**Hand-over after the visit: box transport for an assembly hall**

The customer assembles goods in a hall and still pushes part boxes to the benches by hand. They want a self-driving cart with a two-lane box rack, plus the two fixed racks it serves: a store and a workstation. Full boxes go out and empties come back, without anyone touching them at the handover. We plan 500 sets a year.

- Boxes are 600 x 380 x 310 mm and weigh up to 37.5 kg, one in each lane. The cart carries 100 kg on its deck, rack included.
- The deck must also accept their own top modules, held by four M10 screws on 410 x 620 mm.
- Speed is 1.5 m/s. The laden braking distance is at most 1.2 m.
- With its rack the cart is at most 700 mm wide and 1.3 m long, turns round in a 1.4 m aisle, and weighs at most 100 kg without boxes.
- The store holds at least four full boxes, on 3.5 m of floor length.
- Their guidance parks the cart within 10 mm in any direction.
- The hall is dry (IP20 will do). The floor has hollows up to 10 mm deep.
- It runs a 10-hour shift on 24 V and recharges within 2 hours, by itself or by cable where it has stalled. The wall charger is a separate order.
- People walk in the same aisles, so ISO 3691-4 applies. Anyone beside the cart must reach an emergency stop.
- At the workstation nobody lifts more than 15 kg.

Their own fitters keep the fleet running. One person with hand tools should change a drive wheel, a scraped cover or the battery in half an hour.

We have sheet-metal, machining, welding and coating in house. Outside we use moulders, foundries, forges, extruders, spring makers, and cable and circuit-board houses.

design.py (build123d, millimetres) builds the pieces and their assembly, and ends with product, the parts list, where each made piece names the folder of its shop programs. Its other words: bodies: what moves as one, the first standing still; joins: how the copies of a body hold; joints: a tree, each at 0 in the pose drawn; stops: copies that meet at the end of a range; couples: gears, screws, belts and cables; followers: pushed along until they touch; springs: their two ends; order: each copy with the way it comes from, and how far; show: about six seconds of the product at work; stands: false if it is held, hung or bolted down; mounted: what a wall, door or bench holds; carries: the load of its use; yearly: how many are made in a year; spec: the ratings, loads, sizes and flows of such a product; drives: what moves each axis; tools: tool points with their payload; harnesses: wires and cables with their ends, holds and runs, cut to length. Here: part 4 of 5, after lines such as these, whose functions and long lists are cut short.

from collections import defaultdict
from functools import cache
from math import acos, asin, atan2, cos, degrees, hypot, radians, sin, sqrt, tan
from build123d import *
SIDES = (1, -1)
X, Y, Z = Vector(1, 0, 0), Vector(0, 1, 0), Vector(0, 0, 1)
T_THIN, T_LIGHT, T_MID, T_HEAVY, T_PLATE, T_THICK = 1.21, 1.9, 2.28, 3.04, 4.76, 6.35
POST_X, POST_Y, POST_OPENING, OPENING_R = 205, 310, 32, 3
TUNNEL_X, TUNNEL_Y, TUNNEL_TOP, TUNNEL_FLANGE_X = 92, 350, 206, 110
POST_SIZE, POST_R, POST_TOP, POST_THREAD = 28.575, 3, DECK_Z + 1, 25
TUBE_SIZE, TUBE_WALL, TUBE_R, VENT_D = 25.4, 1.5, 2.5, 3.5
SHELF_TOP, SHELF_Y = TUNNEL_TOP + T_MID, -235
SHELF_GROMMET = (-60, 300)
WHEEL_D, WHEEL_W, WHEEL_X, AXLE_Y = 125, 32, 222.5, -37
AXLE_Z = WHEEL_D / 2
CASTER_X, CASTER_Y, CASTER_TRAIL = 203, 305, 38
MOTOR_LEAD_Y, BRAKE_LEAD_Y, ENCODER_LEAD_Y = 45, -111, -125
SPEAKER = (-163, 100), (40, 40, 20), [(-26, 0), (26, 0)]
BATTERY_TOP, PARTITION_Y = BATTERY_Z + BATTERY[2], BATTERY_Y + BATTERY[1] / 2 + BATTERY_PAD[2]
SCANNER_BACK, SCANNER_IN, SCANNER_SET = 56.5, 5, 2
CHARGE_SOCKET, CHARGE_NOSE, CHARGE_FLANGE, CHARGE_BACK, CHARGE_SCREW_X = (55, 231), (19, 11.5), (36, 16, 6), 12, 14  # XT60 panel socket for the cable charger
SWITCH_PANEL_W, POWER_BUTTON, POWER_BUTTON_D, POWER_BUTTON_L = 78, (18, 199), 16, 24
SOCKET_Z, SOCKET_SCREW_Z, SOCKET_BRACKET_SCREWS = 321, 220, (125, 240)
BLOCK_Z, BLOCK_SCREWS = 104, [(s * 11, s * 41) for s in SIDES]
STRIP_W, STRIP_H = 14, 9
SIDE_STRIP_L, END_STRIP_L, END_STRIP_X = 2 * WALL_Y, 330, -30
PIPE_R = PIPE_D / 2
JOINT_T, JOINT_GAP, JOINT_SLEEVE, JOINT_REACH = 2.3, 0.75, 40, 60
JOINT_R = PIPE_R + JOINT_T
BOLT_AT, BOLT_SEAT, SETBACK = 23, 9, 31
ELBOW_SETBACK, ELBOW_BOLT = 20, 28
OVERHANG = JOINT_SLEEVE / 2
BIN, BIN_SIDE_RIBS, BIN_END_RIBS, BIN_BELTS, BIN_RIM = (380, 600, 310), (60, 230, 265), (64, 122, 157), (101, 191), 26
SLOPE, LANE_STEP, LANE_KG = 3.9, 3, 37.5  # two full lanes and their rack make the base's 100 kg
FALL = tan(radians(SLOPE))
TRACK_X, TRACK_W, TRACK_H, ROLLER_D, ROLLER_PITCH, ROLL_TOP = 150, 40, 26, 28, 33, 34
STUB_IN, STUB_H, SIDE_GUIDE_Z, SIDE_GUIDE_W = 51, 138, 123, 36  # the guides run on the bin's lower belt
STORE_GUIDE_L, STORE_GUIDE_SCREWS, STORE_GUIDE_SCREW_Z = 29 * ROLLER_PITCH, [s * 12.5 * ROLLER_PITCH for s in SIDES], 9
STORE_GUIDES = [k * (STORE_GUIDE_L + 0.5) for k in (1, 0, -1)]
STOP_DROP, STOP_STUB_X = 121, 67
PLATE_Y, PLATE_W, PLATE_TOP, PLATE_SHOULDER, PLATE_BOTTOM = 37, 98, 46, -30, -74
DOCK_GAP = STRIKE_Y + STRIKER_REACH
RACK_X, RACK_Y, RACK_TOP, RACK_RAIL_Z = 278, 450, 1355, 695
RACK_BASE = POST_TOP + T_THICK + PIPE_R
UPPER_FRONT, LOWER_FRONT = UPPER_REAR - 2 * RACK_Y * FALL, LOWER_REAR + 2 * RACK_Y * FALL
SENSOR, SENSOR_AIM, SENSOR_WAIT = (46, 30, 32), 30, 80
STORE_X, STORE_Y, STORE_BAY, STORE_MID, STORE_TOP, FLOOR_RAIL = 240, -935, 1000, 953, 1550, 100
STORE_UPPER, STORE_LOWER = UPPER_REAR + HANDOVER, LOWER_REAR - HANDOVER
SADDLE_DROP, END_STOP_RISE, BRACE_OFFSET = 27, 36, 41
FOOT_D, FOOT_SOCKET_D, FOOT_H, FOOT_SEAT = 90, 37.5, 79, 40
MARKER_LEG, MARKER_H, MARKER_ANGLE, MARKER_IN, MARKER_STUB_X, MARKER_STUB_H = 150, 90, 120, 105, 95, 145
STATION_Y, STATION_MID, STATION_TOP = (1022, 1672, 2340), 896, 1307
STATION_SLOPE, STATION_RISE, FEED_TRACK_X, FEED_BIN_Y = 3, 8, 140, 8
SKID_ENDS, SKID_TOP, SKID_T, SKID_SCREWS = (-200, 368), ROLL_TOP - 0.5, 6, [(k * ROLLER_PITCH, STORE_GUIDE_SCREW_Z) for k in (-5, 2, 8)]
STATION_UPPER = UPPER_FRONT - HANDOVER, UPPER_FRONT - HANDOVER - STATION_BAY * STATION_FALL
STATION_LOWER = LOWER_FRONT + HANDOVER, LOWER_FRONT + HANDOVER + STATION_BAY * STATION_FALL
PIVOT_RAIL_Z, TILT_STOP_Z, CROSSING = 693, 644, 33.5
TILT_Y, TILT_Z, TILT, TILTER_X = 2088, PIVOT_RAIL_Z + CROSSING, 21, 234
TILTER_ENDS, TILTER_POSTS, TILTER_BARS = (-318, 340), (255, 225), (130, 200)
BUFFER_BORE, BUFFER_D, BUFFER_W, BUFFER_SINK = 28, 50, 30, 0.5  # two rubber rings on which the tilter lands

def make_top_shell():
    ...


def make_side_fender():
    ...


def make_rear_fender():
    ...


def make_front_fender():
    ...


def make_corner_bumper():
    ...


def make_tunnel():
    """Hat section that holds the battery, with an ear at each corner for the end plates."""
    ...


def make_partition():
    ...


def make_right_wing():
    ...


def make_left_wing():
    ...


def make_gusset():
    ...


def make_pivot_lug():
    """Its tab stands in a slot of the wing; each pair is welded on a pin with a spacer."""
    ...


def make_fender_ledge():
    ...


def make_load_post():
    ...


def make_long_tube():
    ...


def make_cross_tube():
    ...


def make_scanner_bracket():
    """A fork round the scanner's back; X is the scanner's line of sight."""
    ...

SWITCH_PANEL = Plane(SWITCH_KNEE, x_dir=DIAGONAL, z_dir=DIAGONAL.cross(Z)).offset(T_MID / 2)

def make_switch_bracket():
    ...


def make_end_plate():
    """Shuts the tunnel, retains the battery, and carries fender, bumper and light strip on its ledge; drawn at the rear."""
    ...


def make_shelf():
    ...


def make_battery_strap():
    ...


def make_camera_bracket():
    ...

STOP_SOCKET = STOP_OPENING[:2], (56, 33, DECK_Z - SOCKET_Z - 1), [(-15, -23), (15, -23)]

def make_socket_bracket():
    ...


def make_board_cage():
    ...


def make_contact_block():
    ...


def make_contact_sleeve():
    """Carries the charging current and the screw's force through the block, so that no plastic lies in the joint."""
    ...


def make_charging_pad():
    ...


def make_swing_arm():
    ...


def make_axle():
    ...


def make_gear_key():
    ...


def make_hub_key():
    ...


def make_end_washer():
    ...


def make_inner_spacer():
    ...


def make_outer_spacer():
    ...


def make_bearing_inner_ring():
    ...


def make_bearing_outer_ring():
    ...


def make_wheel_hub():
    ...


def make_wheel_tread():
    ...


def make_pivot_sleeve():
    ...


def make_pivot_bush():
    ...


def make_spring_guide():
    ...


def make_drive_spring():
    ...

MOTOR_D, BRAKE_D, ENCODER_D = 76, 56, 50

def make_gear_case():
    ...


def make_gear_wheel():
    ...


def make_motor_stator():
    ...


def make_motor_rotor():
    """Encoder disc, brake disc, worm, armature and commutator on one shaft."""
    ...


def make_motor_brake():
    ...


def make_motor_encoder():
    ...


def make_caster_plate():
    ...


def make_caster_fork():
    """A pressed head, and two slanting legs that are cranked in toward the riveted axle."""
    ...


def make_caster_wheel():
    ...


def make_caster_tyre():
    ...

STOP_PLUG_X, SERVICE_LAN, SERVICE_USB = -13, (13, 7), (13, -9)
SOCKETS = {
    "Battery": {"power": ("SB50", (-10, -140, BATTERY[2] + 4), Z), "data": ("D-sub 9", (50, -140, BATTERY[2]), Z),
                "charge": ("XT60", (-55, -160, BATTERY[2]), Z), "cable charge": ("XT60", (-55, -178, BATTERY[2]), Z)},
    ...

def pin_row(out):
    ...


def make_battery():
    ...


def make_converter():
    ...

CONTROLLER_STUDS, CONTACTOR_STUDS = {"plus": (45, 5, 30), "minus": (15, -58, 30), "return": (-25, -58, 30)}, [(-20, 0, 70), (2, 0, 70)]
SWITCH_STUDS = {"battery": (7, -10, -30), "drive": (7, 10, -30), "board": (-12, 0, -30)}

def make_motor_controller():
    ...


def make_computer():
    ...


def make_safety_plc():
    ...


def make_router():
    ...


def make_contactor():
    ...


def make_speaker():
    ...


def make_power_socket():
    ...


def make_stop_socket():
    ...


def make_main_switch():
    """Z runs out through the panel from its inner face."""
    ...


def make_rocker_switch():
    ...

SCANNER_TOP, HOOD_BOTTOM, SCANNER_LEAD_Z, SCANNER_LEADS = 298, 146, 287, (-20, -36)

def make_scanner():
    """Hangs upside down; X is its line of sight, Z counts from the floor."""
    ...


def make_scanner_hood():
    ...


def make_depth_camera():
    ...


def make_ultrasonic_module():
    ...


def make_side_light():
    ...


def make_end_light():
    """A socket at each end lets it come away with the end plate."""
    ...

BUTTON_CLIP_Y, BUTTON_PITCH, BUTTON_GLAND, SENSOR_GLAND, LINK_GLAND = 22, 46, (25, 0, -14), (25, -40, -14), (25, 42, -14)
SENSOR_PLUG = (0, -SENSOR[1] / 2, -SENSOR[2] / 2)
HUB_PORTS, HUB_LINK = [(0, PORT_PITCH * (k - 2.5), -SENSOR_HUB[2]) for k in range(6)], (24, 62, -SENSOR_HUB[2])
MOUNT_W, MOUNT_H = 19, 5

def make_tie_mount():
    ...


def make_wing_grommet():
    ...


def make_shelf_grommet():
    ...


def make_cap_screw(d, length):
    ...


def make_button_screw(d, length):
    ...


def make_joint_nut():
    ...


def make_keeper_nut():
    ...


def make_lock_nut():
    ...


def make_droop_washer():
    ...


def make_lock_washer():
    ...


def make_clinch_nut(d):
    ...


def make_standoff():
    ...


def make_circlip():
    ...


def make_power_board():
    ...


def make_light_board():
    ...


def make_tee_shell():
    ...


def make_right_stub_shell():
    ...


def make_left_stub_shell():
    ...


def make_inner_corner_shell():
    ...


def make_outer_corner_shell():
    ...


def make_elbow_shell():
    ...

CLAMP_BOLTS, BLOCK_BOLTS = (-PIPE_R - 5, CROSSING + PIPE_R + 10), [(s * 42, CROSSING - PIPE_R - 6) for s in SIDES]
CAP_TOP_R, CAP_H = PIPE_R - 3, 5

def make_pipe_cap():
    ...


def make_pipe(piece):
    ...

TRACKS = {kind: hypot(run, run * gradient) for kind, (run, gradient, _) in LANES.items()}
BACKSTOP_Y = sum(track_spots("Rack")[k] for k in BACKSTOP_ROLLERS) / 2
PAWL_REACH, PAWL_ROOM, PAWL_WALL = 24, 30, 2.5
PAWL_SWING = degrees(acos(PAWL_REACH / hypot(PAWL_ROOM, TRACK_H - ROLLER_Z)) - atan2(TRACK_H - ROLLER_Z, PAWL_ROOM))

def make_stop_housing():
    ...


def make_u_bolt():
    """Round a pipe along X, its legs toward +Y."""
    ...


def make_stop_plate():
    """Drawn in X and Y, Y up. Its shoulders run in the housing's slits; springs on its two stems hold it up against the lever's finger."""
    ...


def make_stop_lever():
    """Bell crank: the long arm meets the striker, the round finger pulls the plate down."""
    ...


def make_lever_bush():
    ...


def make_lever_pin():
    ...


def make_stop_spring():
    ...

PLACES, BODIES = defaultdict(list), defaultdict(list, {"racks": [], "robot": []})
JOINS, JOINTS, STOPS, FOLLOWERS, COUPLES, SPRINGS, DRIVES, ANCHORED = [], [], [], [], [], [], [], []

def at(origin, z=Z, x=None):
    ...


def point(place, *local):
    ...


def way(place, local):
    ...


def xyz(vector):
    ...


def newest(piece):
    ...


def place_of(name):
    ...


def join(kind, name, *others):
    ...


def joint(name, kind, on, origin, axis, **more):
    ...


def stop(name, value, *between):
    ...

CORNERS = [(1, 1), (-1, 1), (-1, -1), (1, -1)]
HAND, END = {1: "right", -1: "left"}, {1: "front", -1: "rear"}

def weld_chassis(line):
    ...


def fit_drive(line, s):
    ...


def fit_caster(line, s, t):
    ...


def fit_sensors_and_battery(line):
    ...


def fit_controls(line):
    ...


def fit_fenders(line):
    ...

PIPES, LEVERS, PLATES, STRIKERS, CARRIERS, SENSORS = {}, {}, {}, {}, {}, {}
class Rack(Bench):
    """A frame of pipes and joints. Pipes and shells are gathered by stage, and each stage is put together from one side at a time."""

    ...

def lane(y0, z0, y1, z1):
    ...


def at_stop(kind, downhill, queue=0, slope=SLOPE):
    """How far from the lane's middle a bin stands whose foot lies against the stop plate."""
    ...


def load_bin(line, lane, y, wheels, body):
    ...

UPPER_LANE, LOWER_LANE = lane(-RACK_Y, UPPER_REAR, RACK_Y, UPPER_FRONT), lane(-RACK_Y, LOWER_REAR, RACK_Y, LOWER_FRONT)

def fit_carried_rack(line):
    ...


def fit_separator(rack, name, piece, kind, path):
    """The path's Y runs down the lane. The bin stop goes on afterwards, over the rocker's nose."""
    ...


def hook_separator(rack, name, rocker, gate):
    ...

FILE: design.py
def build_store(line):
    rack, ys = Rack("racks"), [STORE_Y - k * STORE_BAY for k in (3, 2, 1, 0)]
    upper = [STORE_UPPER + (STORE_Y - y) * FALL for y in ys]
    lower = [STORE_LOWER - (STORE_Y - y) * FALL for y in ys]
    posts, last_rails = [{} for _ in ys], {}
    floor_pipes = [rack.pipe("Store cross pipe", (-STORE_X, y, FLOOR_RAIL), (STORE_X, y, FLOOR_RAIL)) for y in ys]
    for s in SIDES:
        x, inward = s * STORE_X, X * -s
        top = rack.pipe("Store top rail", (x, ys[0], STORE_TOP), (x, ys[3], STORE_TOP), Z, (ELBOW_SETBACK, ELBOW_SETBACK))
        low, mid = ([rack.pipe("Store rail", (x, a, z), (x, b, z), -inward) for a, b in zip(ys, ys[1:])] for z in (FLOOR_RAIL, STORE_MID))
        last_rails[s] = low[2]
        for k in (1, 2):
            post = posts[k][s] = rack.pipe("Store middle post", (x, ys[k], 0), (x, ys[k], STORE_TOP), back=(FOOT_SEAT, SETBACK))
            rack.corner((x, ys[k], FLOOR_RAIL), post, low[k], Y, floor_pipes[k], inward, low[k - 1])
            rack.tee((x, ys[k], STORE_MID), post, Z * s, mid[k], Y, mid[k - 1])
            rack.tee((x, ys[k], STORE_TOP), top, Y * s, post, -Z)
        for k, bay, near, along in ((0, 0, 1, Y), (3, 2, 2, -Y)):
            post = posts[k][s] = rack.pipe("Store end post", (x, ys[k], 0), (x, ys[k], STORE_TOP), back=(FOOT_SEAT, ELBOW_SETBACK))
            rack.corner((x, ys[k], FLOOR_RAIL), post, low[bay], along, floor_pipes[k], inward)
            rack.tee((x, ys[k], STORE_MID), post, Z * (s * along.Y), mid[bay], along)
            rack.elbow((x, ys[k], STORE_TOP), post, top, along)
            rack.brace("Store brace", ((x, ys[k], STORE_MID - BRACE_OFFSET), post, along), ((x, ys[near], FLOOR_RAIL + BRACE_OFFSET), posts[near][s], -along))
    low_ends = ("Store", ys[3]), ("Return", ys[0])
    bearers = {kind: [rack.cross_pipe("Store stop pipe" if (kind, y) in low_ends else "Store cross pipe", STORE_X, y, z + rise, pair)
                      for y, z, rise, pair in zip(ys, heights, (end, -SADDLE_DROP, -SADDLE_DROP, 0), posts)]
               for kind, heights, end in (("Store", upper, 0), ("Return", lower, END_STOP_RISE / cos(radians(SLOPE))))}
    under = rack.cross_pipe("Store cross pipe", STORE_X, STORE_Y, STORE_UPPER - STOP_DROP, posts[3])
    rack.stop_stubs(STORE_Y, STORE_UPPER, bearers["Store"][3], under)
    stubs = rack.marker_frame("Store cross pipe", STORE_X, STORE_Y - MARKER_IN, last_rails)
    STRIKERS["lower"] = rack.striker(STORE_Y, STORE_LOWER, Y, bearers["Return"][3])
    rack.tighten()
    rack.feet([pair[s] for pair in posts for s in SIDES])
    rack.marker(STORE_Y - MARKER_IN, 1, stubs)
    for kind, heights in (("Return", lower), ("Store", upper)):
        path = lane(ys[0], heights[0], ys[3], heights[3])
        _, wheels = rack.tracks(kind, path, bearers[kind][0], bearers[kind][3])
        for s in SIDES:
            guides = [path * at((s * (TRACK_X + TRACK_W / 2), y, 0), Z, X * s) for y in STORE_GUIDES]
            rack.put_all("Store guide", guides, way(path, Z), 65)
            rack.brought(way(path, -Y) * TRACKS[kind])
            rack.screws("Track screw", [point(guide, T_THIN, y, STORE_GUIDE_SCREW_Z) for guide in guides for y in STORE_GUIDE_SCREWS], X * s)
    rocker = fit_separator(rack, "separator", "Separator arm", "Store", path)
    rack.bin_stop("store", STORE_Y, STORE_UPPER, Y, bearers["Store"][3], under)
    hook_separator(rack, "separator", rocker, "store")
    line.take("store rack", rack, -Y)
    first = load_bin(line, path, at_stop("Store", 1), None, "full bin")
    for queue in range(1, 5):
        load_bin(line, path, at_stop("Store", 1, queue), wheels, "racks")
    return first


TILTER = Pos(0, TILT_Y, TILT_Z) * Rot(TILT, 0, 0) * Pos(0, 0, CROSSING)
TILT_REACH = hypot(TILT_Z - TILT_STOP_Z, STATION_Y[2] - TILT_Y)
TILT_RANGE = TILT + degrees(atan2(TILT_Z - TILT_STOP_Z, STATION_Y[2] - TILT_Y) + asin((CROSSING - 2 * JOINT_R) / TILT_REACH))


def build_tilter(rest):
    """The worker picks from the bin at the feed lane's end stop, and lifts it onto this cradle once it weighs 15 kg or less.
    Tipped toward the worker, it lies past centre on the far pipe. Pushed back, it lands with a rubber ring on the cap of each of the
    lower lane's last guide stubs, where a heavy bar at the near end keeps it while the bin rolls onto that lane."""
    rack, (near, far), posts, rails = Rack("tilter", TILTER), TILTER_ENDS, ({}, {}), {}
    for s in SIDES:
        rails[s] = rack.pipe("Tilter rail", (s * TILTER_X, near, 0), (s * TILTER_X, far, 0), back=(-OVERHANG, -OVERHANG))
    rack.tighten()
    for s in SIDES:
        join("clamp", rack.put("Pivot block", TILTER * Pos(s * TILTER_X, 0, -CROSSING), way(TILTER, Y), 430), rails[s])
        for y, z in BLOCK_BOLTS:
            rack.bolt(Vector(s * TILTER_X, y, z - CROSSING), X * s, Z, JOINT_R)
    ends = [rack.pipe(piece, (-TILTER_X, y, 0), (TILTER_X, y, 0), -Z) for piece, y in zip(("Tilter counterweight", "Tilter cross pipe"), TILTER_ENDS)]
    for s in SIDES:
        x = s * TILTER_X
        for y, high, end, pair in zip(TILTER_ENDS, TILTER_POSTS, ends, posts):
            pair[s] = rack.pipe("Tilter post" if y == near else "Tilter end post", (x, y, 0), (x, y, high), back=(SETBACK, 0))
            rack.corner((x, y, 0), rails[s], end, X * -s, pair[s], Z)
            rack.cap(pair[s])
        rack.cap(rails[s], ends=SIDES)
        rack.brace("Tilter brace", ((x, near, TILTER_POSTS[0] - 25), posts[0][s], Y), ((x, TILT_REACH + 15, 0), rails[s], Z))
    for z in TILTER_BARS:
        rack.cross_pipe("Tilter cross pipe", TILTER_X, far, z, posts[1])
    roots, arms, buffers = {s: Vector(s * TILTER_X, near, point(TILTER.inverse(), rest).Z + BUFFER_D / 2 - BUFFER_SINK) for s in SIDES}, {}, {}
    for s, root in roots.items():
        arms[s] = rack.pipe("Stop stub", root, root - Y * STOP_DROP, -Y)
        rack.tee(root, posts[0][s], Z * -s, arms[s], -Y)
        rack.cap(arms[s])
    rack.tighten()
    for s, root in roots.items():
        buffers[s] = rack.put("Tilter buffer", TILTER * at(root - Y * JOINT_REACH, -Y), way(TILTER, -Y), 40)
        join("press", buffers[s], arms[s])
    _, wheels = rack.tracks("Tilter", TILTER * Pos(0, (near + far) / 2), *ends)
    return rack, buffers[-1], wheels


def build_station(line):
    rack, (near, mid, far), posts, floor_rails, pivot_rails = Rack("racks"), STATION_Y, ({}, {}, {}), {}, {}
    floor_pipes = [rack.pipe("Cross pipe", (-RACK_X, y, FLOOR_RAIL), (RACK_X, y, FLOOR_RAIL), source) for y, source in zip(STATION_Y, (-Y, -Z, Y))]
    for s in SIDES:
        x, inward = s * RACK_X, X * -s
        posts[0][s] = rack.pipe("Station front post", (x, near, 0), (x, near, STATION_TOP), back=(FOOT_SEAT, ELBOW_SETBACK))
        posts[1][s] = rack.pipe("Station middle post", (x, mid, FLOOR_RAIL), (x, mid, STATION_TOP), back=(SETBACK, ELBOW_SETBACK))
        posts[2][s] = rack.pipe("Station rear post", (x, far, 0), (x, far, STATION_MID), back=(FOOT_SEAT, ELBOW_SETBACK))
        floor_rails[s] = rack.pipe("Station floor rail", (x, near, FLOOR_RAIL), (x, far, FLOOR_RAIL))
        rack.corner((x, mid, FLOOR_RAIL), floor_rails[s], floor_pipes[1], inward, posts[1][s], Z)
        top = rack.pipe("Station top rail", (x, near, STATION_TOP), (x, mid, STATION_TOP), Z, (ELBOW_SETBACK, ELBOW_SETBACK))
        front = rack.pipe("Station front rail", (x, near, STATION_MID), (x, mid, STATION_MID), Z)
        rear = rack.pipe("Station rear rail", (x, mid, STATION_MID), (x, far, STATION_MID), Z, (SETBACK, ELBOW_SETBACK))
        for k, along in ((0, Y), (2, -Y)):
            rack.corner((x, STATION_Y[k], FLOOR_RAIL), posts[k][s], floor_pipes[k], inward, floor_rails[s], along)
        for k, along in ((0, Y), (1, -Y)):
            rack.elbow((x, STATION_Y[k], STATION_TOP), posts[k][s], top, along)
        rack.tee((x, near, STATION_MID), posts[0][s], Z * s, front, Y)
        rack.tee((x, mid, STATION_MID), posts[1][s], Z * s, rear, Y, front)
        rack.elbow((x, far, STATION_MID), posts[2][s], rear, -Y)
    rise = STATION_RISE / cos(radians(STATION_SLOPE))
    upper = [rack.lane_pipe(near, STATION_UPPER[0], posts[0]), rack.lane_pipe(mid, STATION_UPPER[1] + END_STOP_RISE / cos(radians(STATION_SLOPE)), posts[1])]
    lower = [rack.lane_pipe(near, STATION_LOWER[0], posts[0], "Stop pipe"), rack.lane_pipe(mid, STATION_LOWER[1] + rise, posts[1])]
    rest = newest("Pipe cap")
    under = rack.cross_pipe("Cross pipe", RACK_X, near, STATION_LOWER[0] - STOP_DROP, posts[0])
    rack.stop_stubs(near, STATION_LOWER[0], lower[0][0], under)
    rack.cross_pipe("Cross pipe", RACK_X, far, TILT_STOP_Z, posts[2])
    far_stop = newest("Tee shell")
    stubs = rack.marker_frame("Cross pipe", RACK_X, near + MARKER_IN, floor_rails)
    STRIKERS["upper"] = rack.striker(near, STATION_UPPER[0], -Y, upper[0][0])
    rack.tighten()
    for s in SIDES:
        pivot_rails[s] = rack.pipe("Pivot rail", (s * RACK_X, mid, PIVOT_RAIL_Z), (s * RACK_X, far, PIVOT_RAIL_Z), Z)
        for k, along in ((1, Y), (2, -Y)):
            rack.tee((s * RACK_X, STATION_Y[k], PIVOT_RAIL_Z), posts[k][s], Z * (s * along.Y), pivot_rails[s], along)
    rack.tighten()
    rack.feet([posts[k][s] for k in (0, 2) for s in SIDES])
    rack.marker(near + MARKER_IN, -1, stubs)
    outlet, feed = (lane(near, front, mid, back) for front, back in (STATION_LOWER, STATION_UPPER))
    _, outlet_wheels = rack.tracks("Outlet", outlet, lower[0][0], lower[1][0])
    for s in SIDES:
        skid = outlet * at((s * (TRACK_X + (TRACK_W + SKID_T) / 2), 0, 0), X, Y)
        rack.put("Outlet skid", skid, way(outlet, Z))
        rack.screws("Track screw", [point(skid, y, z, s * SKID_T / 2) for y, z in SKID_SCREWS], X * s)
    rocker = fit_separator(rack, "outlet separator", "Outlet separator arm", "Outlet", outlet * Rot(0, 0, 180))
    rack.bin_stop("station", near, STATION_LOWER[0], -Y, lower[0][0], under)
    hook_separator(rack, "outlet separator", rocker, "station")
    _, feed_wheels = rack.tracks("Feed", feed, upper[0][0], upper[1][0])
    for (front, back), ends in ((STATION_LOWER, lower), (STATION_UPPER, upper)):
        rack.side_guides("Station", lane(near, front, mid, back + rise), ends)

    tilter, buffer, wheels = build_tilter(Vector(0, mid - CAP_TOP_R, STATION_LOWER[1] + rise + STUB_H + CAP_H))
    load_bin(tilter, TILTER, TILTER_ENDS[1] - JOINT_R - 1 - BIN[1] / 2, wheels, "tilter")
    rack.take("tilter", tilter, Z, 10)
    rack.brought(way(TILTER, Y) * 120)
    clamps = [rack.put("Axle clamp", Pos(s * RACK_X, TILT_Y, PIVOT_RAIL_Z), Z, 50) for s in SIDES]
    PIPES["Tilter axle"] = 2 * (RACK_X + OVERHANG)
    axle = rack.put("Tilter axle", at((-RACK_X - OVERHANG, TILT_Y, TILT_Z), X), X, 600)
    for clamp, s in zip(clamps, SIDES):
        join("clamp", clamp, axle, pivot_rails[s])
        for z, axis, seat in zip(CLAMP_BOLTS, (X * s, Y), (JOINT_R, JOINT_GAP + JOINT_T)):
            rack.bolt(point(place_of(clamp), 0, 0, z), axis, Z, seat)
    rack.cap(axle, ends=SIDES)
    rack.tighten()
    joint("tilter", "hinge", "racks", (0, TILT_Y, TILT_Z), -X, range=[0, TILT_RANGE], holds_by="hand")
    stop("tilter", 0, buffer, rest)
    stop("tilter", TILT_RANGE, newest("Lug shell"), far_stop)
    load_bin(rack, outlet, at_stop("Outlet", -1, slope=STATION_SLOPE), outlet_wheels, "racks")
    rack.brought(way(outlet, -Y) * BIN[1])
    load_bin(rack, feed, FEED_BIN_Y, feed_wheels, "racks")
    line.take("workstation rack", rack, Y)


# ---------------------------------------------------------------- Wiring
#
# Supply rails
#   BAT         battery, 24 V 40 Ah, to the main switch; its BMS switches and fuses two charge ports, which are dead until a charger is on them
#   CHARGE      the two pads, 25 A;  CABLE_CHARGE: the socket behind the corner cover, 25 A too, which also revives a flat pack where the robot stands
#   DRIVE       main switch, 30 A thermal breaker; through both contactors in series (DRIVE_1, DRIVE_2) to the motor controller; 24 A, 58 A for seconds
#   +24V        main switch, 10 A breaker, to the power board; 8.3 A;  24V_ON: behind the board's relay; it feeds all six fuses
#   24V_APP     power board, 4 A fuse, to the socket in the deck;  24V_LIGHTS: 2 A, light board and strips;  24V_ROUTER: 1 A
#   24V_PLC     power board, 3.5 A fuse; the PLC, whose current-limited outputs feed scanners and lane sensors (24V_SENS), contactor coils and brakes; 2.5 A
#   24V_LOGIC   power board, 1 A fuse; keeps the controller's logic and the encoders alive through a safety stop;  24V_CONV: 4 A, converter
#   +12V        converter, 5 A, to the computer, whose USB ports feed the cameras;  +5V: light board, 0.5 A, ultrasonic modules
# Drivers and inputs
#   motors      controller, 30 A a channel, by the motor leads; two PLC outputs work its safe-torque-off inputs
#   brakes      spring-applied, each on a safety output of the PLC; with the contactors open the rocker switch has it lift them, to push the robot
#   encoders    the controller's 5 V quadrature inputs, looped through to the PLC's speed monitor
#   scanners    two safety outputs each to the PLC, which picks their fields by speed and direction on two input pairs; scans go to the computer by USB
#   contactors  a PLC output each; their mirror contacts go back to it, so that a welded one bars the restart
#   stop buttons  two contacts each, the right box's in series with the left's; the right box's two spare glands stay plugged
#               By the button cable and the deck's socket they go to the PLC. For them and for the scanners the PLC watches the motors brake with 6 N m a wheel,
#               which neither skids nor lifts a caster, and then cuts torque, contactors and brake coils until either reset button is pressed; the brakes give the same torque
#   lane sensors  by their hub and one IO-Link core of the button cable to the PLC. The robot docks only if both receiving lanes are free, its own and the rack's,
#               and leaves only when both gaps are clear and the bin that it takes has arrived
#   power button  pulls the relay in, and the light board reads it (BUTTON). That board holds the relay (HOLD) until the computer reports that it has shut down, or for 60 s
#   ultrasonic modules, speaker and light strips: light board

HARNESSES = []
RIGHT_TUBE, LEFT_TUBE, FRONT_TUBE, REAR_TUBE = "Long tube-1", "Long tube-2", "Cross tube-1", "Cross tube-2"


def harness(name, ends, runs, wires=(), cables=(), holds=None, after=None):
    """Unless `after` names an earlier step, the harness is laid at this point of the assembly."""
    after = after or LINE.steps[-1]["put"][0]
    HARNESSES.append({"name": name, "after": after, "ends": ends, "holds": holds or {}, "runs": runs, "wires": list(wires), "cables": list(cables)})


def link(name, a, b, route, wires=(), cable=None, after=None):
    """A harness without a branch. Its route lists free lengths, points and ties; each wire is net, pin at a, pin at b, size and colour, amps."""
    holds = {f"tie{k}": item for k, item in enumerate(route) if isinstance(item, dict)}
    run = [f"tie{k}" if f"tie{k}" in holds else xyz(item) if isinstance(item, tuple) else item for k, item in enumerate(route)]
    harness(name, {"a": a, "b": b}, [["a", *run, "b"]], [[net, f"a.{i}", f"b.{j}", size, amps] for net, i, j, size, amps in wires],
            [{**cable, "from": "a", "to": "b"}] if cable else [], holds, after)


def end(unit, kind, origin, out, row=X, **more):
    """The end of a run, given in the unit's own coordinates."""
    place = place_of(unit)
    return {"on": unit, "by": kind, "at": xyz(point(place, *origin)), "out": xyz(way(place, out)), "row": xyz(way(place, row)), **more}


def socket(unit, name, **more):
    kind, origin, out = SOCKETS[unit.rpartition("-")[0]][name]
    return end(unit, kind, origin, out, pin_row(out), **more)


def header(board, ref):
    return {"board": f"{board} board-1", "ref": ref}


def fork(x, y, z, along):
    return {"at": [x, y, z], "along": xyz(along)}


def tie(host, spot, out, along, d):
    """Sticks a mount on the host, and ties a bundle of diameter d to it."""
    mount = LINE.put("Tie mount", at(spot, out, along), out, 20)
    join("glue", mount, host)
    return {"tie": mount, "at": xyz(Vector(spot) + out * (MOUNT_H + d / 2)), "along": xyz(along)}


def on_tube(tube, distance, side, d):
    return tie(tube, point(place_of(tube), 0, 0, distance) + side * (TUBE_SIZE / 2), side, way(place_of(tube), Z), d)


def on_shelf(x, y, along, d):
    return tie("Shelf-1", (x, y, SHELF_TOP), Z, along, d)


def under_sockets(x, y, d):
    return tie("Socket bracket-1", (x, y, SOCKET_Z - T_MID), -Z, Y, d)


def side_by_side(*ties):
    """Two rows of ties on the same mounts."""
    return [[{**hold, "at": xyz(Vector(hold["at"]) + way(place_of(hold["tie"]), Y) * (s * 3))} for hold in ties] for s in SIDES]


def straight(size, amps, **colours):
    return [(net, pin, pin, f"{size} {colour}", amps) for pin, (colour, net) in enumerate(colours.items(), 1)]


def cores(amps, first=1, **colours):
    return [[net, str(first + k), str(1 + k), colour, amps] for k, (colour, net) in enumerate(colours.items())]


def supply_cable(net, mm2, amps):
    return {"kind": f"2x{mm2} cable", "cores": cores(amps, red=net, black="GND")}


def sonar_cables(plug, trigger, first):
    return [{"kind": "4x0.08 cable", "d": 3.2, "from": plug, "to": module, "cores": cores(0.02, 4 * k + 1, red="+5V", yellow=trigger, green=f"ECHO{first + k}", black="GND")}
            for k, module in enumerate(("right", "left"))]


def control_cable(amps, *nets, kind="8x0.14 cable"):
    """Eight cores in the colours of DIN 47100."""
    return {"kind": kind, "d": 4.9, "cores": cores(amps, **dict(zip(("white", "brown", "green", "yellow", "grey", "pink", "blue", "red"), nets)))}


def scanner_cable(name):
    return control_cable(0.35, *(f"{name}_{signal}" for signal in ("OSSD1", "OSSD2", "A1", "A2", "B1", "B2")), "GND", "24V_SENS")


def plc_socket(name):
    return socket("Safety PLC-1", name, keyed="coding pins")


def scanner_lead(unit, y):
    return end(unit, "lead", (-SCANNER_BACK, y, SCANNER_LEAD_Z), -X, Y)


USB, LAN, HEAVY = {"kind": "USB cable", "d": 3.5, "amps": 0.5}, {"kind": "Cat6 patch cable", "d": 3.8}, "6 mm2 silicone"
BUTTON_CABLE = control_cable(0.3, "TEST1", "STOP1", "TEST2", "STOP2", "RESUME", "IO_LINK", "GND", "24V_SENS")
LINK_CABLE = control_cable(0.3, "LINK1", "STOP1", "LINK2", "STOP2", "RESUME", "24V_SENS")  # from the left button box to the right one
SENSOR_CABLE_D = 3.7
# The outputs of each lane sensor, near and far, in the order of the hub's ports
SENSOR_NETS = {"lower bin": ["LOWER_BIN"], "lower rear": ["RETURN_GAP", "RETURN_FULL"], "upper rear": ["STORE_GAP", "STORE_BIN"],
               "upper front": ["FEED_GAP", "FEED_FULL"], "upper bin": ["UPPER_BIN"], "lower front": ["OUTLET_GAP", "OUTLET_BIN"]}


def wire_power():
    switch = lambda name, out: end("Main switch-1", "ring M6", SWITCH_STUDS[name], out, -Z)
    controller = lambda name, out: end("Motor controller-1", "ring M6", CONTROLLER_STUDS[name], out, Z)
    contactor = lambda k, stud, out: end(f"Contactor-{k}", "ring M6", CONTACTOR_STUDS[stud], out, Z)
    harness("Battery cable", {"battery": socket("Battery-1", "power"), "switch": switch("battery", X), "minus": controller("minus", -Y)},
            [["battery", 30, "fork"], ["fork", 195, [-70, -370, 280], "switch"], ["fork", 215, [15, -200, 275], "minus"]],
            [["BAT", "battery.1", "switch.1", f"{HEAVY} red", 32], ["GND", "battery.2", "minus.1", f"{HEAVY} black", 32]],
            holds={"fork": fork(-10, -308, 238, Z)})
    link("Drive supply", switch("drive", X), contactor(1, 0, -X),
         [140, (-100, -355, 305), on_tube(REAR_TUBE, -45, -Z, 5.5), 265, (70, -285, 285), on_shelf(100, -185, Y, 5.5), 160, (98, -90, 232)], straight(HEAVY, 24, red="DRIVE"))
    link("Contactor link", contactor(1, 1, Y), contactor(2, 1, -Y), [26], straight(HEAVY, 24, red="DRIVE_1"))
    link("Controller supply", contactor(2, 0, -X), controller("plus", X), [95], straight(HEAVY, 24, red="DRIVE_2"))
    harness("Board supply", {"board": header("Power", "J1"), "switch": switch("board", -X), "minus": controller("return", -Y)},
            [["board", 30, "fork"], ["fork", 110, [-180, -310, 265], "switch"], ["fork", 230, [-90, -225, 250], [-55, -150, 240], "minus"]],
            [["+24V", "board.1", "switch.1", "AWG16 red", 8.3], ["GND", "board.2", "minus.1", "AWG16 black", 8.3]], holds={"fork": fork(-164, -256, 220, Z)})
    link("Cable charger", end("Charge socket-1", "solder", (0, 0, -CHARGE_BACK), -Z, pitch=7.2), socket("Battery-1", "cable charge", keyed="either port takes either lead"),
         [165, (-120, -350, 232), (-75, -346, 232)], straight("AWG12 silicone", 25, red="CABLE_CHARGE", black="GND"))
    link("Converter supply", header("Power", "J6"), socket("Converter-1", "in"), [210, (-90, -210, 290)], cable=supply_cable("24V_CONV", 0.5, 1.9))
    link("Computer supply", socket("Converter-1", "out"), socket("Computer-1", "power"), [315, (-12, -60, 295)], cable=supply_cable("+12V", 0.5, 3))
    link("Controller logic", header("Power", "J7"), socket("Motor controller-1", "logic", keyed="label"), [285, (-115, -170, 275), (-55, -135, 305)],
         cable=supply_cable("24V_LOGIC", 0.14, 0.2))
    link("Power button", end("Power button-1", "lead", (0, POWER_BUTTON_D / 2, 4 - POWER_BUTTON_L), Y), header("Power", "J8"),
         [60, tie("Load post-2", (POST_SIZE / 2 - POST_X, -POST_Y, 245), X, Y, 3), 155, (-184, -240, 235)],
         cable={"kind": "2x0.08 cable", "d": 2.8, "cores": cores(0.03, white="ON_OFF", brown="GND")})
    LINE.brought(Y * 40, Z * 120)


def wire_pads():
    pad = lambda screw: end(screw, "ring M6", (0, 0, 0), way(place_of(screw).inverse(), X), Z)
    harness("Charging cable", {"battery": socket("Battery-1", "charge", keyed="either port takes either lead"), "plus": pad("Pad screw-2"), "minus": pad("Pad screw-1")},
            [["battery", 225, [-55, -290, 218], [-55, -235, 188], "a", 145, "b", 145, "c", 225, "fork"], ["fork", 90, "plus"], ["fork", 90, "minus"]],
            [["CHARGE", "battery.1", "plus.1", "AWG12 silicone red", 25], ["GND", "battery.2", "minus.1", "AWG12 silicone black", 25]],
            holds={**{name: tie("Tunnel-1", (T_MID - TUNNEL_X, y, BATTERY_TOP + 16), X, Y, 9) for name, y in zip("abc", (-140, 0, 140))}, "fork": fork(35, 290, BLOCK_Z, Y)})


def wire_drive(s, k):
    hand, plug = HAND[s].title(), lambda name: socket("Motor controller-1", f"{HAND[s]} {name}", keyed="each lead reaches its own side only")
    top = lambda piece, d, y: end(f"Motor {piece}-{k}", "lead", (d / 2, 0, y - AXLE_Y), X, Y)
    link(f"{hand} motor", top("stator", MOTOR_D, MOTOR_LEAD_Y), plug("motor"), [275, (s * 135, 43, 240), (s * 95, 25, 300)],
         straight("2.5 mm2 silicone", 12, red=f"M{k}+", black=f"M{k}-"))
    to_plc = [285, (146, -105, 235), (140, -135, 310)] if s > 0 else [230, (-135, -108, 225), (-108, -128, 258), on_shelf(-65, -140, X, 3.2), 105, on_shelf(35, -140, X, 3.2), 170, (90, -170, 285)]
    link(f"{hand} brake", top("brake", BRAKE_D, BRAKE_LEAD_Y), plc_socket(f"{HAND[s]} brake"), to_plc,
         cable={"kind": "2x0.14 flex cable", "d": 3.2, "cores": cores(0.4, brown=f"BRAKE{k}", blue="GND")})
    link(f"{hand} encoder", top("encoder", ENCODER_D, ENCODER_LEAD_Y), plug("encoder"), [270, (s * 137, -125, 230), (s * 97, -118, 288)],
         cable={"kind": "4x0.08 screened flex cable", "d": 3.4, "cores": cores(0.05, brown=f"ENC{k}_5V", green=f"ENC{k}_A", yellow=f"ENC{k}_B", white="GND")})


def wire_safety():
    inner, outer = side_by_side(*(on_tube(FRONT_TUBE, x, -Z, 5) for x in (-50, 90)), *(on_tube(RIGHT_TUBE, y, -X, 5) for y in (190, 45, -100)))
    along_frame = lambda a, b, c, d, e: (a, 145, b, 180, c, 150, d, 150, e)
    link("Front scanner", scanner_lead("Scanner-2", SCANNER_LEADS[0]), plc_socket("front scanner"), [155, *along_frame(*outer), 175], cable=scanner_cable("FRONT"))
    link("Stop circuit", socket("Stop socket-1", "back"), plc_socket("button"), [160, (-150, 303, 284), *along_frame(*inner), 155], cable=BUTTON_CABLE)
    link("Rear scanner", scanner_lead("Scanner-1", SCANNER_LEADS[0]), plc_socket("rear scanner"), [150, (152, -290, 305)], cable=scanner_cable("REAR"))
    harness("Contactor coils", {"plc": plc_socket("contactors"), **{f"k{k}": socket(f"Contactor-{k}", "coil", keyed="either plug works either contactor") for k in (1, 2)}},
            [["plc", 90, "fork"], ["fork", 80, "k1"], ["fork", 125, "k2"]],
            cables=[{"kind": "4x0.14 cable", "from": "plc", "to": f"k{k}", "cores": cores(0.2, 4 * k - 3, red=f"COIL{k}", black="GND", white=f"TEST{k}", brown=f"MIRROR{k}")}
                    for k in (1, 2)],
            holds={"fork": fork(187, -100, 275, Y)})
    link("Controller safety", socket("Motor controller-1", "safety"), plc_socket("controller"), [255, (50, -120, 305), (95, -200, 315)],
         cable=control_cable(0.02, "ENC1_A", "ENC1_B", "ENC2_A", "ENC2_B", "STO1", "STO2", "GND", kind="8x0.08 screened cable"))
    link("Brake release", end("Rocker switch-1", "solder", (0, 0, -11), -Z, pitch=7), plc_socket("release"),
         [175, (-135, -335, 270), on_tube(REAR_TUBE, -70, -Y, 3), 150, on_tube(REAR_TUBE, 75, -Y, 3), 195, (160, -315, 312)],
         cable={"kind": "2x0.14 cable", "d": 3.2, "cores": cores(0.01, white="TEST1", brown="RELEASE")})


def wire_button():
    off = lambda count: PIPE_R + 0.6 * BUTTON_CABLE["d"] * sqrt(count)
    on_post = lambda post, s, count: {"tie": post, "at": xyz((s * (RACK_X - off(count)), RACK_Y, 500)), "along": xyz(Z * s)}
    on_pipe = lambda x: {"tie": "Cross pipe-3", "at": xyz((x, RACK_Y - off(1), RACK_BASE)), "along": xyz(X)}
    box = lambda k, gland: end(f"Button box-{k}", "lead", gland, -Z)
    harness("Button cable",
            {"left": box(1, BUTTON_GLAND), "link": box(1, LINK_GLAND), "right": box(2, BUTTON_GLAND),
             "deck": end("Stop socket-1", "M12 8", (STOP_PLUG_X, 0, STOP_SOCKET[1][2]), Z)},
            [["left", 245, [-255, 400, 570], "a"], ["link", 230, [-243, 402, 568], "a"], ["a", 250, [-200, 340, 440], "deck"],
             ["a", 174, [-215, 425, 420], "b", 173, "c", 173, "d", 174, [215, 425, 420], "e", 245, [255, 400, 570], "right"]],
            cables=[{**BUTTON_CABLE, "from": "left", "to": "deck"}, {**LINK_CABLE, "from": "link", "to": "right"}],
            holds={"a": on_post("Rack post-3", -1, 2), "b": on_pipe(-170), "c": on_pipe(0), "d": on_pipe(170), "e": on_post("Rack post-1", 1, 1)})
    link("Hub cable", end("Sensor hub-1", "M12 4", HUB_LINK, -Z), end("Button box-1", "lead", SENSOR_GLAND, -Z), [235, (-254, 190, 580)],
         cable={"kind": "3x0.14 cable", "d": 3.5, "cores": [["24V_SENS", "1", "1", "brown", 0.3], ["GND", "3", "2", "blue", 0.3], ["IO_LINK", "4", "3", "black", 0.02]]})

def wire_lane_sensors():
    off = lambda count: PIPE_R + 0.6 * SENSOR_CABLE_D * sqrt(count)
    on_post = lambda post, t, z, count: {"tie": post, "at": xyz((-RACK_X - off(count), t * RACK_Y, z)), "along": xyz(-Z)}
    on_rail = lambda t, y, count: {"tie": "Side rail-1", "at": xyz((-RACK_X, y, RACK_RAIL_Z - off(count))), "along": xyz(Y * -t)}

    def sensors(name, holds, runs):
        ends, cables = {}, []
        for (sensor, nets), port in zip(SENSOR_NETS.items(), HUB_PORTS):
            if any(run[0] == sensor for run in runs):
                ends[sensor] = end(SENSORS[sensor], "M8 4", SENSOR_PLUG, -Y, keyed="labels")
                ends[f"{sensor} port"] = end("Sensor hub-1", "M8 4", port, -Z, keyed="labels")
                pins = zip(["24V_SENS", "GND", *nets], "1342", ("brown", "blue", "black", "white"))
                cables.append({"kind": "4x0.14 cable", "d": SENSOR_CABLE_D, "from": sensor, "to": f"{sensor} port",
                               "cores": [[net, pin, pin, colour, 0.04] for net, pin, colour in pins]})
        harness(name, ends, runs, cables=cables, holds=holds)

    sensors("Front lane sensors",
            {**{name: on_post("Rack post-3", 1, z, count) for name, z, count in zip("abcd", (1254, 1100, 985, 790), (1, 2, 2, 3))}, "e": on_rail(1, 385, 3), "f": on_rail(1, 255, 3)},
            [["upper front", 160, [-280, 478, 1350], "a", 157, "b", 118, "c", 198, "d", 165, [-302, 440, 700], "e", 133, "f"],
             ["upper bin", 115, [-275, 428, 1145], "b"], ["lower front", 110, [-275, 474, 825], "d"],
             ["f", 195, [-278, 160, 592], "lower front port"], ["f", 230, [-282, 150, 580], "upper bin port"], ["f", 265, [-286, 140, 568], "upper front port"]])
    sensors("Rear lane sensors",
            {**{name: on_post("Rack post-4", -1, z, 1) for name, z in zip("abc", (1145, 970, 790))},
             **{name: on_rail(-1, y, count) for name, y, count in zip("def", (-375, -210, -90), (2, 3, 3))}},
            [["upper rear", 115, [-275, -472, 1190], "a", 178, "b", 182, "c", 175, [-302, -440, 700], "d", 168, "e", 122, "f"],
             ["lower rear", 130, [-254, -435, 655], "d"], ["lower bin", 110, "e"],
             ["f", 195, [-278, 0, 592], "lower bin port"], ["f", 225, [-282, 10, 580], "lower rear port"], ["f", 260, [-286, 20, 568], "upper rear port"]])


def wire_data():
    computer = lambda name: socket("Computer-1", name, keyed="labels")
    link("Computer network", computer("lan"), socket("Router-1", "computer"), [150, (110, 225, 255)], cable=LAN)
    link("Controller data", socket("Motor controller-1", "usb"), computer("controller"), [175, (15, 10, 315)], cable=USB)
    left, right = side_by_side(on_shelf(70, -185, Y, 4), on_shelf(90, -65, Y, 4))
    link("Rear scanner data", scanner_lead("Scanner-1", SCANNER_LEADS[1]), computer("rear scanner"),
         [245, (100, -300, 255), right[0], 130, right[1], 220, (88, 0, 222), (80, 35, 300)], cable=USB)
    link("Battery data", socket("Battery-1", "data"), computer("battery"), [165, (55, -275, 250), left[0], 130, left[1], 220, (80, 25, 222), (50, 35, 280)],
         cable={"kind": "3x0.14 twisted cable", "d": 3.5, "cores": [["CAN_L", "2", "1", "green", 0.05], ["CAN_H", "7", "2", "white", 0.05], ["GND", "3", "3", "brown", 0.05]]})
    link("Front scanner data", scanner_lead("Scanner-2", SCANNER_LEADS[1]), computer("front scanner"), [265], cable=USB)
    (left,), (right,) = side_by_side(on_shelf(15, 255, Y, 4))
    link("Right camera", computer("right camera"), socket("Depth camera-1", "usb"), [75, right, 150], cable=USB)
    link("Left camera", computer("left camera"), socket("Depth camera-2", "usb"), [75, left, 160], cable=USB)
    link("Service USB", socket("Stop socket-1", "usb"), computer("service"), [180, (-80, 255, 250)], cable=USB)
    link("Service network", socket("Stop socket-1", "lan"), socket("Router-1", "service"),
         [160, (-110, 286, 272), on_tube(FRONT_TUBE, -25, -Y, 4), 125, on_tube(FRONT_TUBE, 95, -Y, 4), 200], cable=LAN)
    link("Board data", header("Light", "J2"), computer("board"), [160, (-105, 220, 245)],
         cable={"kind": "3x0.14 twisted cable", "d": 3.5, "cores": cores(0.01, black="GND", white="TX", green="RX")})


def wire_boards():
    plc, router = side_by_side(*(on_tube(REAR_TUBE, x, Y, 4) for x in (-75, 70)))
    outer, inner = side_by_side(*(on_tube(RIGHT_TUBE, y, -Z, 4) for y in (-70, 70)))
    link("PLC supply", header("Power", "J5"), socket("Safety PLC-1", "power"), [205, plc[0], 150, plc[1], 130], cable=supply_cable("24V_PLC", 0.34, 2.5))
    link("Router supply", header("Power", "J4"), socket("Router-1", "power"),
         [220, router[0], 150, router[1], 180, on_tube(RIGHT_TUBE, -215, -Z, 4), 150, outer[0], 145, outer[1], 140], cable=supply_cable("24V_ROUTER", 0.25, 0.3))
    link("PLC network", socket("Safety PLC-1", "lan"), socket("Router-1", "plc"), [145, inner[0], 145, inner[1], 150], cable=LAN)
    inner, outer = side_by_side(*(on_tube(LEFT_TUBE, y, -Z, 5) for y in (-110, 30)))
    link("Deck supply", header("Power", "J2"), socket("Power socket-1", "back"), [180, inner[0], 145, inner[1], 150, (-180, 110, 285)], cable=supply_cable("24V_APP", 0.5, 3))
    link("Light supply", header("Power", "J3"), header("Light", "J1"), [195, outer[0], 145, outer[1], 135, under_sockets(-POST_X, 160, 4), 175],
         cable={"kind": "4x0.25 cable", "cores": cores(0.7, red="24V_LIGHTS", black="GND", white="BUTTON", brown="HOLD")})

    sonar = lambda k: socket(f"Ultrasonic module-{k}", "back", keyed="each branch reaches its own module only")
    harness("Rear ultrasonic", {"J6": header("Light", "J6"), "right": sonar(1), "left": sonar(2)},
            [["J6", 155, "a", 145, "b", 150, "c", 150, "d"], ["left", 190, "d"], ["d", 135, "e", 150, "f", 220, [140, -280, 260], "right"]],
            cables=sonar_cables("J6", "TRIG_R", 3),
            holds={"a": under_sockets(-150, 190, 6.5), **{name: on_tube(LEFT_TUBE, y, X, 6.5) for name, y in zip("bcd", (58, -82, -222))},
                   "e": on_tube(REAR_TUBE, -115, -Z, 3.2), "f": on_tube(REAR_TUBE, 30, -Z, 3.2)})
    harness("Front ultrasonic", {"J5": header("Light", "J5"), "right": sonar(3), "left": sonar(4)},
            [["J5", 120, [-120, 255, 240], "shelf", 85, "fork"], ["fork", 100, "left"], ["fork", 180, [30, 320, 130], "right"]], cables=sonar_cables("J5", "TRIG_F", 1),
            holds={"shelf": on_shelf(-85, 262, X + Y, 5.5), "fork": fork(*SHELF_GROMMET, 160, -Z)})
    link("Speaker", end("Speaker-1", "lead", (0, SPEAKER[1][1] / 2, 14), Y), header("Light", "J7"), [85, (-158, 144, 207)],
         cable={"kind": "2x0.08 cable", "d": 2.8, "cores": cores(0.3, red="SPEAKER_A", black="SPEAKER_B")}, after="Light board-1")


def wire_lights():
    strip = lambda unit, s: end(unit, "lead", (s * SIDE_STRIP_L / 2, 0, STRIP_H / 2), X * s, Y) if "Side" in unit else socket(unit, s, keyed="each lead reaches its own corner only")
    for name, a, b, route, data in (
            ("Left light", header("Light", "J3"), strip("Side light-2", -1), [85, (-205, 280, 197)], "DATA_A"),
            ("Rear light", strip("Side light-2", 1), strip("End light-1", -1), [140, (-231, -350, 185)], "DATA_REAR"),
            ("Front light", header("Light", "J4"), strip("End light-2", 1), [190, (-150, 310, 240)], "DATA_B"),
            ("Right light", strip("End light-2", -1), strip("Side light-1", 1), [140, (231, 350, 185)], "DATA_RIGHT")):
        link(name, a, b, route, cable={"kind": "3x0.14 cable", "d": 3.2, "cores": cores(0.35, red="24V_LIGHTS", green=data, black="GND")})


LINE = Rack("robot")
weld_chassis(LINE)
for hand in SIDES:
    fit_drive(LINE, hand)
for corner_signs in CORNERS:
    fit_caster(LINE, *corner_signs)
fit_sensors_and_battery(LINE)
wire_pads()
fit_controls(LINE)
wire_power()
for number, hand in enumerate(SIDES, 1):
    wire_drive(hand, number)
wire_boards()
wire_safety()
wire_data()
fit_fenders(LINE)
wire_lights()
join("rests", LINE.put("Top shell", Pos(), Z, 150), RIGHT_TUBE, LEFT_TUBE, FRONT_TUBE, REAR_TUBE)
join("snap", LINE.put("Corner cover", SWITCH_PANEL.location, -Y, 60), "Top shell-1")
fit_carried_rack(LINE)
wire_button()
wire_lane_sensors()
UPPER_BIN = load_bin(LINE, UPPER_LANE, at_stop("Rack", 1), None, "upper bin")
LOWER_BIN = load_bin(LINE, LOWER_LANE, at_stop("Rack", -1), None, "empty bin")
STORE_BIN = build_store(LINE)
build_station(LINE)


# ---------------------------------------------------------------- The robot at work

# Its way on the floor runs from one docking place to the other. As it docks, each stop lever is folded by the striker that faces it.
AT_STORE, AT_STATION = STORE_Y + RACK_Y + DOCK_GAP, STATION_Y[0] - RACK_Y - DOCK_GAP
JOINTS.insert(0, {"name": "travel", "type": "turn-slide", "on": "racks", "moves": "robot", "at": [0, AXLE_Y, 0], "axis": [0, 1, 0], "about": [0, 0, 1],
                  "range": {"slide": [AT_STORE, AT_STATION], "turn": [-180, 180]}, "lifts_off": True})
FOLLOWERS[:0] = [{"joint": f"{name} lever", "between": [LEVERS[name], STRIKERS[name]], "toward": -1} for name in LEVERS]

# The empty bin rolls off the lower lane and down the return lane, until it meets the raised hooks at its end.
RETURN_RUN = (point(place_of(LOWER_BIN), 0, 2 - BIN[1] / 2, 0).Y + AT_STORE - STORE_Y + 3 * STORE_BAY - PIPE_R - 2.5) / cos(radians(SLOPE))
joint("empty bin", "slide", "robot", place_of(LOWER_BIN).position, way(LOWER_LANE, -Y), range=[0, RETURN_RUN], lifts_off=True, comes_out=True, after={"travel.slide": AT_STORE})

# The upper bin only lies on its rollers. A worker beside the robot lifts it out, turns round and sets it level on the floor.
BIN_LIFT, WORKER_X, BIN_HOME = RACK_TOP - UPPER_FRONT, -480, place_of(UPPER_BIN).position
SET_ASIDE = {"upper bin.slide": BIN_LIFT, "upper bin.turn": 180}
joint("upper bin", "turn-slide", "robot", BIN_HOME + X * WORKER_X, Z, about=xyz(-Z.rotate(Axis.X, -SLOPE / 2)),
      range={"slide": [-BIN_HOME.Z, BIN_LIFT], "turn": [0, 180]}, lifts_off=True, comes_out=True, holds_by="hand", after=SET_ASIDE)

# With that lane free, the store's first bin rolls across, over the backstops and up to the robot's stop.
LOADING_RUN = (BIN_HOME.Y + AT_STORE - place_of(STORE_BIN).position.Y) / cos(radians(SLOPE))
TO_BACKSTOPS = DOCK_GAP + RACK_Y - PLATE_Y - abs(BACKSTOP_Y) - PAWL_REACH
DUCKED = {f"backstop {k}": PAWL_SWING for k in (3, 4)}
joint("full bin", "slide", "racks", place_of(STORE_BIN).position, way(UPPER_LANE, Y), range=[0, LOADING_RUN], lifts_off=True, comes_out=True,
      after={**SET_ASIDE, "travel.slide": AT_STORE, **DUCKED})


def drive(seconds, y, heading, swivel, rolled):
    """The robot at y and heading, its wheels rolled to match; swivel gives each caster's angle from its offset to the axle's middle."""
    move = {"travel.slide": y, "travel.turn": heading}
    for s, t in CORNERS:
        move[f"{HAND[s]} wheel"] = (degrees(y) + s * heading * WHEEL_X) / AXLE_Z
        move[f"{END[t]} {HAND[s]} swivel"] = swivel(s * CASTER_X, t * CASTER_Y - AXLE_Y)
        move[f"{END[t]} {HAND[s]} caster"] = degrees(rolled) / AXLE_Z
    return {"move": move, "seconds": seconds}


def exchange(seconds, run, **more):
    """Both bins roll at the brake rollers' pace, until each meets its stop."""
    return {"move": {"empty bin": run, "full bin": min(run, LOADING_RUN), **more}, "seconds": seconds, "steady": True}


# With a bin in each of its lanes the robot may dock at neither rack. It stops short of the workstation, whose feed lane is taken, and waits short of the store
# until its upper bin is set aside. Then it docks: the empty bin rolls off, and a full one rolls on.
YAW, WAIT_Y = 20, AT_STATION - SENSOR_WAIT
ARC = radians(YAW) * hypot(CASTER_X, CASTER_Y)


def back(seconds, y):
    return drive(seconds, y, 0, lambda x, y: 180, 2 * ARC + 2 * WAIT_Y - y)


SHOW = [drive(0.4, 0, YAW, lambda x, y: degrees(atan2(y, x)), ARC),
        drive(0.4, 0, 0, lambda x, y: degrees(atan2(-y, -x)), 2 * ARC),
        drive(0.7, WAIT_Y, 0, lambda x, y: 0, 2 * ARC + WAIT_Y),
        {"move": {"tilter": TILT_RANGE}, "seconds": 0.5},
        back(0.3, WAIT_Y - 100),
        back(0.8, AT_STORE + SENSOR_WAIT),
        *({"move": {name: value}, "seconds": 0.4} for name, value in SET_ASIDE.items()),
        back(0.4, AT_STORE),
        {"move": {"upper bin.slide": -BIN_HOME.Z}, "seconds": 0.3},
        exchange(0.35, TO_BACKSTOPS - ROLLER_PITCH),
        exchange(0.05, TO_BACKSTOPS, **DUCKED),
        exchange(0.7, LOADING_RUN, tilter=0),
        exchange(0.05, LOADING_RUN + ROLLER_PITCH, **dict.fromkeys(DUCKED, 0)),
        exchange(1.5, RETURN_RUN)]


def placed(piece, shape):
    return [place * shape for place in PLACES[piece]]


if __name__ == "__main__":
    assembly = Compound(children=[
        *placed("Tunnel", make_tunnel()),  # Tunnel
        *placed("Clinch nut M4", make_clinch_nut(4)),  # Clinch nut M4
        *placed("Clinch nut M5", make_clinch_nut(5)),  # Clinch nut M5
        *placed("Clinch nut M3", make_clinch_nut(3)),  # Clinch nut M3
        *placed("Partition", make_partition()),  # Partition
        *placed("Right wing", make_right_wing()),  # Right wing
        *placed("Pivot lug", make_pivot_lug()),  # Pivot lug
        *placed("Fender ledge", make_fender_ledge()),  # Fender ledge
        *placed("Left wing", make_left_wing()),  # Left wing
        *placed("Load post", make_load_post()),  # Load post
        *placed("Gusset", make_gusset()),  # Gusset
        *placed("Scanner bracket", make_scanner_bracket()),  # Scanner bracket
        *placed("Switch bracket", make_switch_bracket()),  # Switch bracket
        *placed("Long tube", make_long_tube()),  # Long tube
        *placed("Cross tube", make_cross_tube()),  # Cross tube
        *placed("Clinch nut M6", make_clinch_nut(6)),  # Clinch nut M6
        *placed("Wing grommet", make_wing_grommet()),  # Wing grommet
        *placed("Standoff", make_standoff()),  # Standoff
        *placed("Swing arm", make_swing_arm()),  # Swing arm
        *placed("Bearing outer ring", make_bearing_outer_ring()),  # Bearing outer ring
        *placed("Bearing inner ring", make_bearing_inner_ring()),  # Bearing inner ring
        *placed("Outer spacer", make_outer_spacer()),  # Outer spacer
        *placed("Inner spacer", make_inner_spacer()),  # Inner spacer
        *placed("Axle", make_axle()),  # Axle
        *placed("Gear key", make_gear_key()),  # Gear key
        *placed("Gear case", make_gear_case()),  # Gear case
        *placed("Gear wheel", make_gear_wheel()),  # Gear wheel
        *placed("Motor rotor", make_motor_rotor()),  # Motor rotor
        *placed("Motor stator", make_motor_stator()),  # Motor stator
        *placed("Motor brake", make_motor_brake()),  # Motor brake
        *placed("Motor encoder", make_motor_encoder()),  # Motor encoder
        *placed("Gear screw", make_cap_screw(5, 35)),  # Gear screw
        *placed("End washer", make_end_washer()),  # End washer
        *placed("Lock washer", make_lock_washer()),  # Lock washer
        *placed("End screw", make_cap_screw(6, 14)),  # End screw
        *placed("Pivot bush", make_pivot_bush()),  # Pivot bush
        *placed("Pivot sleeve", make_pivot_sleeve()),  # Pivot sleeve
        *placed("Spring guide", make_spring_guide()),  # Spring guide
        *placed("Guide screw", make_cap_screw(8, 16)),  # Guide screw
        *placed("Drive spring", make_drive_spring()),  # Drive spring
        *placed("Pivot bolt", make_cap_screw(8, 55)),  # Pivot bolt
        *placed("Lock nut", make_lock_nut()),  # Lock nut
        *placed("Droop washer", make_droop_washer()),  # Droop washer
        *placed("Hub key", make_hub_key()),  # Hub key
        *placed("Wheel hub", make_wheel_hub()),  # Wheel hub
        *placed("Wheel tread", make_wheel_tread()),  # Wheel tread
        *placed("Caster plate", make_caster_plate()),  # Caster plate
        *placed("Caster fork", make_caster_fork()),  # Caster fork
        *placed("Caster wheel", make_caster_wheel()),  # Caster wheel
        *placed("Caster tyre", make_caster_tyre()),  # Caster tyre
        *placed("Caster screw", make_cap_screw(6, 10)),  # Caster screw
        *placed("Ultrasonic module", make_ultrasonic_module()),  # Ultrasonic module
        *placed("Small screw", make_button_screw(3, 6)),  # Small screw
        *placed("Scanner", make_scanner()),  # Scanner
        *placed("Scanner hood", make_scanner_hood()),  # Scanner hood
        *placed("Plate screw", make_button_screw(5, 8)),  # Plate screw
        *placed("Main switch", make_main_switch()),  # Main switch
        *placed("Unit screw", make_button_screw(4, 8)),  # Unit screw
        *placed("Rocker switch", make_rocker_switch()),  # Rocker switch
        *placed("Battery", make_battery()),  # Battery
        *placed("Battery strap", make_battery_strap()),  # Battery strap
        *placed("End plate", make_end_plate()),  # End plate
        *placed("Contact block", make_contact_block()),  # Contact block
        *placed("Contact sleeve", make_contact_sleeve()),  # Contact sleeve
        *placed("Pad screw", make_cap_screw(6, 60)),  # Pad screw
        *placed("Charging pad", make_charging_pad()),  # Charging pad
        *placed("Block screw", make_cap_screw(5, 55)),  # Block screw
        *placed("Tie mount", make_tie_mount()),  # Tie mount
        *placed("Safety PLC", make_safety_plc()),  # Safety PLC
        *placed("Router", make_router()),  # Router
        *placed("Contactor", make_contactor()),  # Contactor
        *placed("Speaker", make_speaker()),  # Speaker
        *placed("Power board", make_power_board()),  # Power board
        *placed("Light board", make_light_board()),  # Light board
        *placed("Board cage", make_board_cage()),  # Board cage
        *placed("Shelf", make_shelf()),  # Shelf
        *placed("Shelf grommet", make_shelf_grommet()),  # Shelf grommet
        *placed("Converter", make_converter()),  # Converter
        *placed("Motor controller", make_motor_controller()),  # Motor controller
        *placed("Computer", make_computer()),  # Computer
        *placed("Camera bracket", make_camera_bracket()),  # Camera bracket
        *placed("Depth camera", make_depth_camera()),  # Depth camera
        *placed("Socket bracket", make_socket_bracket()),  # Socket bracket
        *placed("Power socket", make_power_socket()),  # Power socket
        *placed("Stop socket", make_stop_socket()),  # Stop socket
        *placed("Side light", make_side_light()),  # Side light
        *placed("End light", make_end_light()),  # End light
        *placed("Side fender", make_side_fender()),  # Side fender
        *placed("Rear fender", make_rear_fender()),  # Rear fender
        *placed("Corner bumper", make_corner_bumper()),  # Corner bumper
        *placed("Cover screw", make_button_screw(4, 10)),  # Cover screw
        *placed("Front fender", make_front_fender()),  # Front fender
        *placed("Top shell", make_top_shell()),  # Top shell
        *placed("Base rail", make_pipe("Base rail")),  # Base rail
        *placed("Pipe cap", make_pipe_cap()),  # Pipe cap
        *placed("Rack top rail", make_pipe("Rack top rail")),  # Rack top rail
        *placed("Rack post", make_pipe("Rack post")),  # Rack post
        *placed("Elbow shell", make_elbow_shell()),  # Elbow shell
        *placed("Joint nut", make_joint_nut()),  # Joint nut
        *placed("Short joint bolt", make_cap_screw(6, 16)),  # Short joint bolt
        *placed("Cross pipe", make_pipe("Cross pipe")),  # Cross pipe
        *placed("Tee shell", make_tee_shell()),  # Tee shell
        *placed("Joint bolt", make_cap_screw(6, 25)),  # Joint bolt
        *placed("Side rail", make_pipe("Side rail")),  # Side rail
        *placed("Outer corner shell", make_outer_corner_shell()),  # Outer corner shell
        *placed("Inner corner shell", make_inner_corner_shell()),  # Inner corner shell
        *placed("Guide stub", make_pipe("Guide stub")),  # Guide stub
        *placed("Right stub shell", make_right_stub_shell()),  # Right stub shell
        *placed("Left stub shell", make_left_stub_shell()),  # Left stub shell
        *placed("Stop pipe", make_pipe("Stop pipe")),  # Stop pipe
        *placed("Stop stub", make_pipe("Stop stub")),  # Stop stub
        *placed("Stop housing", make_stop_housing()),  # Stop housing
        *placed("Stop spring", make_stop_spring()),  # Stop spring
        *placed("Stop plate", make_stop_plate()),  # Stop plate
        *placed("Stop lever", make_stop_lever()),  # Stop lever
        *placed("Lever bush", make_lever_bush()),  # Lever bush
        *placed("Lever pin", make_lever_pin()),  # Lever pin
        *placed("Circlip", make_circlip()),  # Circlip
        *placed("Keeper nut", make_keeper_nut()),  # Keeper nut
        *placed("Keeper screw", make_button_screw(5, 30)),  # Keeper screw
        *placed("U bolt", make_u_bolt()),  # U bolt
